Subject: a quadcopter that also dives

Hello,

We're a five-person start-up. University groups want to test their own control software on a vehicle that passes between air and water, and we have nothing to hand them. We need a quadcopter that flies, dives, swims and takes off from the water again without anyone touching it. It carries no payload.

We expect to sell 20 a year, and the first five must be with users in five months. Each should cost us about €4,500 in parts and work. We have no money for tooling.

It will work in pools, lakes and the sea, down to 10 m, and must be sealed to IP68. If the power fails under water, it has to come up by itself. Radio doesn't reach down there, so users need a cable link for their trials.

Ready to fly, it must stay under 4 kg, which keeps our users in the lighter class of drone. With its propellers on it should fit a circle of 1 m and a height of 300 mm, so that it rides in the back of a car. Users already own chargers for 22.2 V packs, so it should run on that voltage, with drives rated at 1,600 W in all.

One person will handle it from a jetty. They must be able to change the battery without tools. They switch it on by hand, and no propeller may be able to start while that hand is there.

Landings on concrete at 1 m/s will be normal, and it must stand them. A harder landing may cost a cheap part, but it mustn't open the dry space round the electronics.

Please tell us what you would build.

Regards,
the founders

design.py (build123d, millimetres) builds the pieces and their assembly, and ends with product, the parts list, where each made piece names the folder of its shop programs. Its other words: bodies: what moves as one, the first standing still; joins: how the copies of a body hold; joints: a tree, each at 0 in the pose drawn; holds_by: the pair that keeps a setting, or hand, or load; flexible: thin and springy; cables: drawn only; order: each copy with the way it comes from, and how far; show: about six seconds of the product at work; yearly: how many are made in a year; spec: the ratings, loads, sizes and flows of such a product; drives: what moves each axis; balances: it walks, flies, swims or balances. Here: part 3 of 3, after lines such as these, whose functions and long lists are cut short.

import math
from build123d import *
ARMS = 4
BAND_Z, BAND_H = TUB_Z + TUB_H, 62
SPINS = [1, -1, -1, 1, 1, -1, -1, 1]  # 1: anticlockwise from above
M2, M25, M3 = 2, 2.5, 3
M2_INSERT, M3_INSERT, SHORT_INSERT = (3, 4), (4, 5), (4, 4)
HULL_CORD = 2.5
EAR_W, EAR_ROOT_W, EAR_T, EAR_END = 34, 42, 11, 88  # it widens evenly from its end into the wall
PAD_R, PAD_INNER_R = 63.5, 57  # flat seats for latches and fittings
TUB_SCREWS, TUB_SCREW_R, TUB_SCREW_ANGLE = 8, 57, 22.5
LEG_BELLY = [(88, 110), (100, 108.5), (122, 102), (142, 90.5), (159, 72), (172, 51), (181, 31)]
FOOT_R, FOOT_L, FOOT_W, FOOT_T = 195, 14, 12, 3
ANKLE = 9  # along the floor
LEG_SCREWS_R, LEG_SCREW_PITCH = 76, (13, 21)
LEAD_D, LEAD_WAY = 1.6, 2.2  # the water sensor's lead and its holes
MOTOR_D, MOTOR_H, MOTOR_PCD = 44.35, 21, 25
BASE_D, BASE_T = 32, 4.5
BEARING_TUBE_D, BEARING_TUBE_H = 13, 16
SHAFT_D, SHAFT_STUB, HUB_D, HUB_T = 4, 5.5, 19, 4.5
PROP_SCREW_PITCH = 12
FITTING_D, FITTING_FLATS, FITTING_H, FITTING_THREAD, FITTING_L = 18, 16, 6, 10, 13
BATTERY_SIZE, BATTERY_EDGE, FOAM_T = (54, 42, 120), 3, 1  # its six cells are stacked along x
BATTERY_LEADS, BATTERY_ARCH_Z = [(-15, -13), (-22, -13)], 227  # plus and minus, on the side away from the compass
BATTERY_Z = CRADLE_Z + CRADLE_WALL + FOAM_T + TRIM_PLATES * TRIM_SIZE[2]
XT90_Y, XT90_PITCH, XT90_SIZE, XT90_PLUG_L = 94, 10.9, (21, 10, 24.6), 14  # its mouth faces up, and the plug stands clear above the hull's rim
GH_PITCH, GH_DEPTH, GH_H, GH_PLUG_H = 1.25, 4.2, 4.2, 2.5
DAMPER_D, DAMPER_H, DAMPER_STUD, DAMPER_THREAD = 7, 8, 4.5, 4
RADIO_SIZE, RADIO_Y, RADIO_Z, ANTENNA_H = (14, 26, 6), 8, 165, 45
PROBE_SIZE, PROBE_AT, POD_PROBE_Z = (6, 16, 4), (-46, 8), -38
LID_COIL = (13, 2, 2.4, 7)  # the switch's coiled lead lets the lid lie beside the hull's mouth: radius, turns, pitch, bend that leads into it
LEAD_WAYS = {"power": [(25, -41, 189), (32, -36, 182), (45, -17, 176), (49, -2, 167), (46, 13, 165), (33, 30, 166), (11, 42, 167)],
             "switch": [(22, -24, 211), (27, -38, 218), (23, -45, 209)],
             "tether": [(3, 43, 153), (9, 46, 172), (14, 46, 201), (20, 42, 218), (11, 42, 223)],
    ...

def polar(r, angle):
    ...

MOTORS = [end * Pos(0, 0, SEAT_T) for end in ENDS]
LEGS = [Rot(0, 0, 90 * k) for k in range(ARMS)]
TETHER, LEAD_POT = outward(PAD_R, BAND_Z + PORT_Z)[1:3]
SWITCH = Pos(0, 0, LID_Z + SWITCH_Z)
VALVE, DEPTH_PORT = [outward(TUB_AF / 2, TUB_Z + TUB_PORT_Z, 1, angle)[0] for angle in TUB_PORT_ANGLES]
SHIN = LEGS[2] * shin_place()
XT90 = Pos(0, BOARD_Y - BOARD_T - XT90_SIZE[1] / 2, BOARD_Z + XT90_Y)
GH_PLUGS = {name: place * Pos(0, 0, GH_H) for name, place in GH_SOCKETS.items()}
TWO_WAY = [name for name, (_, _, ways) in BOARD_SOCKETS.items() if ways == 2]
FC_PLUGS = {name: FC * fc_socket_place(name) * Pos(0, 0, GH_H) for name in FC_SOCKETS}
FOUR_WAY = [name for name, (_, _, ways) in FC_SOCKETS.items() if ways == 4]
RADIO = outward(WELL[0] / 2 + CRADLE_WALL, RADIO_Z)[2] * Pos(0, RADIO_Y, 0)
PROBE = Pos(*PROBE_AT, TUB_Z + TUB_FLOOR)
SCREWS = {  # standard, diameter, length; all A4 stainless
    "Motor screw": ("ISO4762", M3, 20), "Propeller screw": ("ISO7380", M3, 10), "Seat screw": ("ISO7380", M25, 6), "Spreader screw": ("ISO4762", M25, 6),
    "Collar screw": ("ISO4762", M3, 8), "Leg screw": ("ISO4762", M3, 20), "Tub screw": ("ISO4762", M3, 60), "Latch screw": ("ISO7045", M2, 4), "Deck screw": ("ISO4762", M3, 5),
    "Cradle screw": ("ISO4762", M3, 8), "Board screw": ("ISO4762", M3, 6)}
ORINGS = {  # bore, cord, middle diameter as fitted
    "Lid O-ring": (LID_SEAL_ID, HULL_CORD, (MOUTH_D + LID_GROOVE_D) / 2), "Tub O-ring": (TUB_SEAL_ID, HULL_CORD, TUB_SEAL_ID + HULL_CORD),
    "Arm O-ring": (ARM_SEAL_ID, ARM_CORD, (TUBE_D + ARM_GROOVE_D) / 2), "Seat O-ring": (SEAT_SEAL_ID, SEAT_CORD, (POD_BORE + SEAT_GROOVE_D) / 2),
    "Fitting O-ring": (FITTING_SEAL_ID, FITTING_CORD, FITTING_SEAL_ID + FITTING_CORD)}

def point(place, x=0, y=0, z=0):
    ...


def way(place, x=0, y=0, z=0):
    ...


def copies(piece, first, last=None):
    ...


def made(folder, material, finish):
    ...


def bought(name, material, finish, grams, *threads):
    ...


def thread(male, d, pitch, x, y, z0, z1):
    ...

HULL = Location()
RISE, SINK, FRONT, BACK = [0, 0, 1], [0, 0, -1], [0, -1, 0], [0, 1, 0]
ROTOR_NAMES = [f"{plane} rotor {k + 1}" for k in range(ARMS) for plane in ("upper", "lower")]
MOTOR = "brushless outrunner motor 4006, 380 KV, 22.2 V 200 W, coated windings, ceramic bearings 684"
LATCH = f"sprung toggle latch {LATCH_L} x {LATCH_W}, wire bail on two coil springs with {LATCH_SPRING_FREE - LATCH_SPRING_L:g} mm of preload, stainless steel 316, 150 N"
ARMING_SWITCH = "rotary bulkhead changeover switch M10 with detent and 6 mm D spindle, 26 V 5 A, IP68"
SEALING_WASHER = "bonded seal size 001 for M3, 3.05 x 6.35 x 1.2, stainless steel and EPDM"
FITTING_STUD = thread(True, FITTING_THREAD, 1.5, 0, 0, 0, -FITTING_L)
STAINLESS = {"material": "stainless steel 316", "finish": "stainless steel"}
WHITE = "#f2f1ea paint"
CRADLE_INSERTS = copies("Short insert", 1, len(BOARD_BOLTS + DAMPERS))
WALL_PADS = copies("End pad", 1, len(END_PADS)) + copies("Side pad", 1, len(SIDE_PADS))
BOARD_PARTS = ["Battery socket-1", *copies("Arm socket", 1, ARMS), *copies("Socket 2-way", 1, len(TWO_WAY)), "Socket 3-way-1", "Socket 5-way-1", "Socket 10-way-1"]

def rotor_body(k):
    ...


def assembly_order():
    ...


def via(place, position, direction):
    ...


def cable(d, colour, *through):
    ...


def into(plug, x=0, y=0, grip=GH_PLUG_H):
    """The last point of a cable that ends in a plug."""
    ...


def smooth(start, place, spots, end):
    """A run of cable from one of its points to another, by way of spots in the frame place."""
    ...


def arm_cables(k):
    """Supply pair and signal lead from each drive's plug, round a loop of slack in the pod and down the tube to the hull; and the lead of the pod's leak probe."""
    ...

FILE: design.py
def hull_cables():
    xt90, top = XT90 * Pos(0, 0, XT90_SIZE[2]), BATTERY_Z + BATTERY_SIZE[2]
    cables = []
    for (x, y), pin, colour in zip(BATTERY_LEADS, (XT90_PITCH / 2, -XT90_PITCH / 2), ("red", "black")):
        span = Vector(pin - x, XT90.position.Y - y)
        cables.append(cable(4.5, colour, via(HULL, (x, y, top), RISE), via(HULL, (x, y, xt90.position.Z + XT90_PLUG_L), RISE),
                            via(HULL, (x + span.X / 2, y + span.Y / 2, BATTERY_ARCH_Z), span), into(xt90, pin, 0, XT90_PLUG_L)))
    r, turns, pitch, bend = LID_COIL
    *coil, last = [via(SWITCH * Pos(r, -bend, -FITTING_L - bend) * Rot(0, 0, 60 * step), (-r, 0, -pitch * step / 6), FRONT) for step in range(6 * turns + 2)]
    cables.append(cable(LEAD_D, "grey", via(SWITCH, (0, 0, -FITTING_L), SINK), *coil, *smooth(last, HULL, LEAD_WAYS["switch"], into(GH_PLUGS["switch"]))))
    for d, start, name, plug in ((1.2, via(GH_PLUGS["power"], (0, 0, GH_PLUG_H), RISE), "power", FC_PLUGS["power"]),  # a flat cable
                                 (2, via(TETHER, (0, 0, -FITTING_L), SINK), "tether", FC_PLUGS["tether"]),
                                 (2, via(DEPTH_PORT, (0, 0, -FITTING_L), SINK), "depth", FC_PLUGS["depth"]),
                                 (2, via(RADIO, (-3, RADIO_SIZE[1] / 2, RADIO_SIZE[2] / 2), BACK), "radio", FC_PLUGS["radio"]),
                                 (LEAD_D, via(PROBE, (0, 5, PROBE_SIZE[2]), RISE), "tub", GH_PLUGS["tub"])):
        cables.append(cable(d, "grey", *smooth(start, HULL, LEAD_WAYS[name], into(plug))))
    belly = [via(LEGS[2], (r, 0, z), (before[0] - after[0], 0, before[1] - after[1])) for before, (r, z), after in zip([(LEG_SCREWS_R, LEG_BELLY[0][1])] + LEG_BELLY, LEG_BELLY, LEG_BELLY[1:] + [(FOOT_R - ANKLE / 2, FOOT_T)])]
    cables.append(cable(LEAD_D, "white", via(SHIN, (0, 0, 0), SINK), via(SHIN, (0, 0, -ANKLE + 1), SINK), via(SHIN, (6, 0, -ANKLE - 4), (1, 0, 0)), *belly[:0:-1],
                        via(LEGS[2], (LEG_SCREWS_R + 5, 0, LEG_BELLY[0][1] - 3.5), (-1, 0, 0)), via(LEGS[2], (LEG_SCREWS_R, 0, LEG_BELLY[0][1] + 2), RISE),
                        via(LEGS[2], (LEG_SCREWS_R, 0, BAND_Z + EAR_T + 3), RISE), via(LEAD_POT, (0, 0, 1), SINK),
                        *smooth(via(LEAD_POT, (0, 0, PAD_INNER_R - PAD_R), SINK), HULL, LEAD_WAYS["water"], into(GH_PLUGS["water"]))))
    return cables


def crossing():
    show, upper, lower = [{"move": {"arming": 90}, "seconds": 0.5}], 0, 0
    for upper_turns, lower_turns, seconds in ((8, 8, 2), (4, 0, 1), (4, 1, 1), (0, 1, 1), (2, 2, 2)):
        upper, lower = upper + upper_turns, lower + lower_turns
        show.append({"move": {name: 360 * SPINS[k] * (lower if k % 2 else upper) for k, name in enumerate(ROTOR_NAMES)}, "seconds": seconds, "steady": True})
    return show


product = {
    "name": "Hybrid aerial and underwater multirotor",
    "yearly": 20,
    "pieces": {
        "Band": made("band", "PA12", WHITE),
        "Lid": made("lid", "PA12", WHITE),
        "Arming switch dial": made("arming_switch_dial", "PA12", WHITE),
        "Tub": made("tub", "PA12", WHITE),
        "Leg": made("leg", "PA12", "white plastic"),
        "Arm collar": made("arm_collar", "PA12", "white plastic"),
        "Pod": made("pod", "PA12", "#a9c0cb paint"),
        "Motor seat": made("motor_seat", "aluminium 6061-T6", "clear anodised aluminium"),
        "Heat spreader": made("heat_spreader", "aluminium 5052-H32", "aluminium"),
        "Propeller cap": made("propeller_cap", "aluminium 6061-T6", "clear anodised aluminium"),
        "Power board": made("power_board", "FR4", "green"),
        "Battery cradle": made("battery_cradle", "PA12", "white plastic"),
        "Trim plate": made("trim_plate", "stainless steel 316", "stainless steel"),
        "Battery pad": made("battery_pad", "foam", "black foam"),
        "End pad": made("end_pad", "foam", "black foam"),
        "Side pad": made("side_pad", "foam", "black foam"),
        "Arm tube": bought("carbon fibre tube 22 x 19 x 205, ground outside, both ends stepped and notched in line", "carbon fibre", "black plastic", 30),
        "Hose clamp": bought("worm-drive hose clamp 20-32 x 8, stainless steel 316", "stainless steel 316", "stainless steel", 8),
        "Motor base": bought(MOTOR, "aluminium 7075", "black anodised", 8, *[thread(False, M3, 0.5, *polar(MOTOR_PCD / 2, 45 + 90 * k), 0, BASE_T) for k in range(4)]),
        "Motor stator": bought(MOTOR, "epoxy-coated silicon steel", "#20262a paint", 18),
        "Motor coils": bought(MOTOR, "enamelled copper", "copper", 14),

        "Motor bell": bought(MOTOR, "aluminium, stainless steel and coated magnets", "black anodised", 26, *[thread(False, M3, 0.5, x * PROP_SCREW_PITCH / 2, 0, MOTOR_H, MOTOR_H - HUB_T) for x in (-1, 1)]),
        "Motor bearing outer ring": bought(MOTOR, "zirconia ceramic", "white plastic", 0.7),
        "Motor bearing inner ring": bought(MOTOR, "zirconia ceramic", "white plastic", 0.3),
        "Motor shaft clip": bought(MOTOR, "stainless steel 316", "stainless steel", 0.06),
        "Propeller CCW": bought("carbon fibre propeller 13 x 4.4, two blades, anticlockwise", "carbon fibre", "black plastic", 14.2),
        "Propeller CW": bought("carbon fibre propeller 13 x 4.4, two blades, clockwise", "carbon fibre", "black plastic", 14.2),
        "Speed controller": bought("field-oriented sensorless speed controller 6S 25 V 20 A, reversing, phase current limited to 9 A, current-fed start and slow run, MR30 phase socket, potted", "epoxy-potted board", "black plastic", 11),
        "Phase plug": bought("MR30-M cable connector, three solid pins, 30 A", "PA6", "yellow plastic", 1),
        "Drive plug": bought("XT30(2+2)-F cable connector, two 30 A and two signal contacts", "PA6", "black plastic", 1.5),
        "Phase potting": bought("marine epoxy potting compound, grey", "epoxy", "#a9c0cb plastic", 3),
        "Lead potting": bought("marine epoxy potting compound, white", "epoxy", "white plastic", 0.2),
        "Latch base": bought(LATCH, "stainless steel 316", "stainless steel", 0.9),
        "Latch lever": bought(LATCH, "stainless steel 316", "stainless steel", 1.4),
        "Latch swivel": bought(LATCH, "stainless steel 316", "stainless steel", 0.5),
        "Latch bail": bought(LATCH, "stainless steel 316", "stainless steel", 1),
        "Latch spring": bought(LATCH, "stainless steel 316", "stainless steel", 0.3),
        "Arming switch": bought(ARMING_SWITCH, "aluminium 6061", "black anodised", 8, FITTING_STUD),
        "Arming switch spindle": bought(ARMING_SWITCH, "stainless steel 316", "stainless steel", 2),
        "Tether port": bought("wet-mate bulkhead connector M10, 4 pins, 48 V 5 A, IP68", "aluminium and neoprene", "black rubber", 12, FITTING_STUD),
        "Tether blanking plug": bought("blanking plug with pull loop for a wet-mate connector", "acetal", "black plastic", 8),
        "Depth sensor": bought("gel-faced pressure sensor 30 bar, I2C 5 V, M10 bulkhead", "aluminium 6061", "black anodised", 8, FITTING_STUD),
        "Relief valve": bought("pressure relief valve, opens outward at 0.1 bar, takes a vacuum test adapter, M10 bulkhead, IP68", "aluminium 6061", "black anodised", 9, FITTING_STUD),
        "Water sensor": bought("water sensor 20 x 6 x 5, two stainless electrodes, potted, 5 V", "epoxy", "black plastic", 1.5),
        "Leak probe": bought("sponge-tipped leak probe, 5 V", "epoxy", "blue plastic", 1),
        "Desiccant": bought("silica gel sachet 5 g", "silica gel", "white plastic", 5.5),
        "Battery": bought("lithium polymer pack 6S 22.2 V 4000 mAh 25C, with balance socket, protection board, 100 A fuse and thermistor", "lithium polymer", "#28508c plastic", 590),
        "Battery strap": {**bought("hook-and-loop battery strap 20 x 200", "fabric", "black fabric", 4), "flexible": True},
        "Flight controller": bought("flight controller 36 x 36, 5 V 2 W, inertial unit, compass, eight motor outputs, coated", "FR4", "#1c1c22 plastic", 12),
        "Radio": bought("control and telemetry radio 900 MHz, 5 V 0.5 W, with whip aerial", "FR4", "#303030 plastic", 7),
        "Battery socket": bought("XT90PW-M board connector 90 A", "PA6", "yellow plastic", 9),
        "Battery plug": bought("XT90-F cable connector 90 A", "PA6", "yellow plastic", 8),
        "Arm socket": bought("XT30PW-F board connector 30 A", "PA6", "yellow plastic", 1),
        "Arm plug": bought("XT30U-M cable connector 30 A", "PA6", "yellow plastic", 1),
        **{f"Socket {ways}-way": bought(f"JST GH board connector BM{ways:02d}B-GHS-TBT", "PA6", "#e8e2d0 plastic", 0.2) for ways in (2, 3, 5, 10)},
        **{f"Plug {ways}-way": bought(f"JST GH cable connector GHR-{ways:02d}V-S", "PA6", "white plastic", 0.1) for ways in (2, 3, 4, 5, 10)},
        "Damper": bought("anti-vibration mount M3, 7 x 8, stud and tapped hole", "neoprene on brass", "black rubber", 1,
                         thread(True, M3, 0.5, 0, 0, 0, -DAMPER_STUD), thread(False, M3, 0.5, 0, 0, DAMPER_H, DAMPER_H - DAMPER_THREAD)),
        "Bonded seal ring": bought(SEALING_WASHER, "stainless steel 316", "stainless steel", 0.08),
        "Bonded seal lip": bought(SEALING_WASHER, "rubber EPDM", "black rubber", 0.01),
        **{name: {"bought": f"{standard} M{d}x{length}", **STAINLESS} for name, (standard, d, length) in SCREWS.items()},
        **{name: {"bought": f"ORING {bore}x{cord}", "material": "silicone" if cord == HULL_CORD else "rubber EPDM", "finish": "black rubber"} for name, (bore, cord, _) in ORINGS.items()},
        "M3 insert": {"bought": f"INSERT M3x{M3_INSERT[1]}"},
        "Short insert": {"bought": f"INSERT M3x{SHORT_INSERT[1]}"},
        "M2 insert": {"bought": f"INSERT M2x{M2_INSERT[1]}"},
        "Lock nut": {"bought": "ISO10511 M3", **STAINLESS},
        "Fitting nut": {"bought": "ISO4035 M10", **STAINLESS},
    },
    # The latches' levers and bails swing open by hand and shut 1.1 past centre; they are drawn shut, as part of the frame
    "bodies": {"frame": ["Band-1"], **{name: rotor_body(k) for k, name in enumerate(ROTOR_NAMES)}, "dial": ["Arming switch spindle-1", "Arming switch dial-1"]},
    # Every screw and plain nut in a metal thread is set with medium threadlocker, which isn't listed as a join
    "joins": [
        # The inserts are knurled and melted in
        *[[name, "Band-1", "press"] for name in copies("M3 insert", 1, TUB_SCREWS + 5 * ARMS) + copies("M2 insert", 1, 2 * ARMS)],
        *[[name, "Battery cradle-1", "press"] for name in CRADLE_INSERTS],
        # The hose clamp draws the pod's slit neck onto the tube; clamp and keys each bear about 4 N m
        *[[f"{a}-{n}", f"{b}-{n}", how] for n in range(1, ARMS + 1) for a, b, how in (("Arm collar", "Arm tube", "glue"), ("Pod", "Arm tube", "clamp"), ("Hose clamp", "Pod", "clamp"), ("Leak probe", "Pod", "glue"))],
        *[[f"{a}-{n}", f"{b}-{n}", "glue"] for n in range(1, 2 * ARMS + 1) for a, b in (("Speed controller", "Heat spreader"), ("Phase potting", "Motor seat"), ("Phase plug", "Phase potting"))],
        ["Arming switch dial-1", "Arming switch spindle-1", "glue"],  # the spindle's flat carries the torque
        [f"Leak probe-{ARMS + 1}", "Tub-1", "glue"], ["Water sensor-1", "Leg-3", "glue"], ["Lead potting-1", "Band-1", "glue"],
        *[[name, "Battery cradle-1", "glue"] for name in ("Battery pad-1", "Battery pad-2", *WALL_PADS, "Desiccant-1", "Radio-1")],  # on adhesive tape, so that they can be changed
        ["Battery strap-1", "Battery-1", "tie"], ["Battery strap-1", "Battery cradle-1", "tie"],  # shut by hook and loop
        *[[name, "Power board-1", "solder"] for name in BOARD_PARTS],
        # Plugs come out by hand: XT and MR hold by sprung contacts, GH by a latch, the blanking plug by its rubber sleeve
        *[[f"{plug}-{n}", f"Speed controller-{n}", "press"] for n in range(1, 2 * ARMS + 1) for plug in ("Drive plug", "Phase plug")],
        *[[f"Arm plug-{n}", f"Arm socket-{n}", "press"] for n in range(1, ARMS + 1)],
        *[[f"Plug 2-way-{n}", f"Socket 2-way-{n}", "press"] for n in range(1, len(TWO_WAY) + 1)],
        *[[name, "Flight controller-1", "press"] for name in ("Plug 10-way-2", *copies("Plug 4-way", 1, len(FOUR_WAY)))],
        *[[f"Plug {ways}-way-1", f"Socket {ways}-way-1", "press"] for ways in (3, 5, 10)],
        ["Battery plug-1", "Battery socket-1", "press"], ["Tether blanking plug-1", "Tether port-1", "press"],
    ],
    "joints": [
        *[{"name": name, "type": "hinge", "on": "frame", "moves": name, "at": point(MOTORS[k], z=BEARING_TUBE_H / 2), "axis": RISE} for k, name in enumerate(ROTOR_NAMES)],
        # Off as drawn, on at 90; the detent and the stops are inside the switch
        {"name": "arming", "type": "hinge", "on": "frame", "moves": "dial", "at": point(SWITCH, z=FITTING_H), "axis": way(SWITCH, z=1), "range": [0, 90], "holds_by": ["Arming switch spindle-1", "Arming switch-1"]},
    ],
    "drives": [{"joint": name, "by": [f"Motor stator-{k + 1}", f"Motor bell-{k + 1}"], "rated": 0.11, "peak": 0.22, "speed": 8400 * 6} for k, name in enumerate(ROTOR_NAMES)],
    "balances": True,  # 72 N of thrust after coaxial losses lift 32 N
    # Rails
    #   22.2 V, 72 A at most: battery with its 100 A fuse, 12 AWG pair, XT90, power board.
    #   22.2 V, 18 A to each arm: a shunt, two switching transistors, a 25 A fuse, XT30, an 18 AWG pair (9 A) and an XT30(2+2) to each speed controller.
    #   5 V, 1 A: a switching transistor, the board's fused converter, ten-way lead, flight controller; from there radio and depth sensor.
    # Each motor: three 20 AWG phases and an MR30 plug, potted in its seat, from its own speed controller, commanded over a white signal pair from the flight controller's socket for that arm.
    # A speed controller holds its phase current to 9 A, also when its propeller strikes the water, so it never draws more than that from the battery.
    # No brakes and no encoders: commutation is sensorless, and the speed controllers slow the rotors. Under 400 rpm, as in water, they turn the field
    # at the commanded speed with a set current, and the rotor follows in step up to 0.22 N m (245 rpm).
    # Start: the arming switch (three-way lead) turns on only the 5 V rail, and the board's buzzer says so; the drives stay dead while the hand is at the dial.
    # The pilot stands clear and arms by radio or tether. The controller sounds a warning, and then sends the pulses that keep the board's watchdog, and with it the arms' transistors, on.
    # Stop: the watchdog cuts all eight drives 0.1 s after the last pulse: on the kill command, when the controller hangs, and after the landing that it makes when the radio is lost in air.
    # Turned off, the arming switch ties the gates of all switching transistors to the battery's plus, whatever the controller or a wet contact does.
    # Sensors: the water sensor (two cores on a five-way plug) and a leak probe in the tub and in each pod (two-way plugs) to the board's detectors, and with current
    # and voltage over the ten-way lead to the flight controller; depth sensor (I2C), radio and tether port (serial) on four-way leads.
    # The water between the sensor's electrodes sets an oscillator's period, so the controller reads ohms, from sea water to a film of lake water. It learns each water on
    # entering it, and changes over at seven times that reading (500 ohms at least); the film that stays on the sensor has 50 to 100 times as much.
    # The water sensor's lead is bedded in its leg's groove with silicone. Signal leads of several cores are drawn as one round cable
    "cables": [*(c for k in range(ARMS) for c in arm_cables(k)), *hull_cables()],
    "order": assembly_order(),
    "show": crossing(),
    "spec": {
        "grams": 3280,
        "volts": 22.2,
        "watts": 1600,
        "ip": 68,
        "mates": [["Motor seat-1", f"PCD {MOTOR_PCD}"]],
        "loads": [{"on": "Pod-1", "newtons": 23, "way": RISE},  # full thrust of an arm's two rotors
                  {"on": "Lid-1", "newtons": 400, "way": SINK}],  # with the weight, a landing at 1 m/s: 108 N on each foot
    },
}
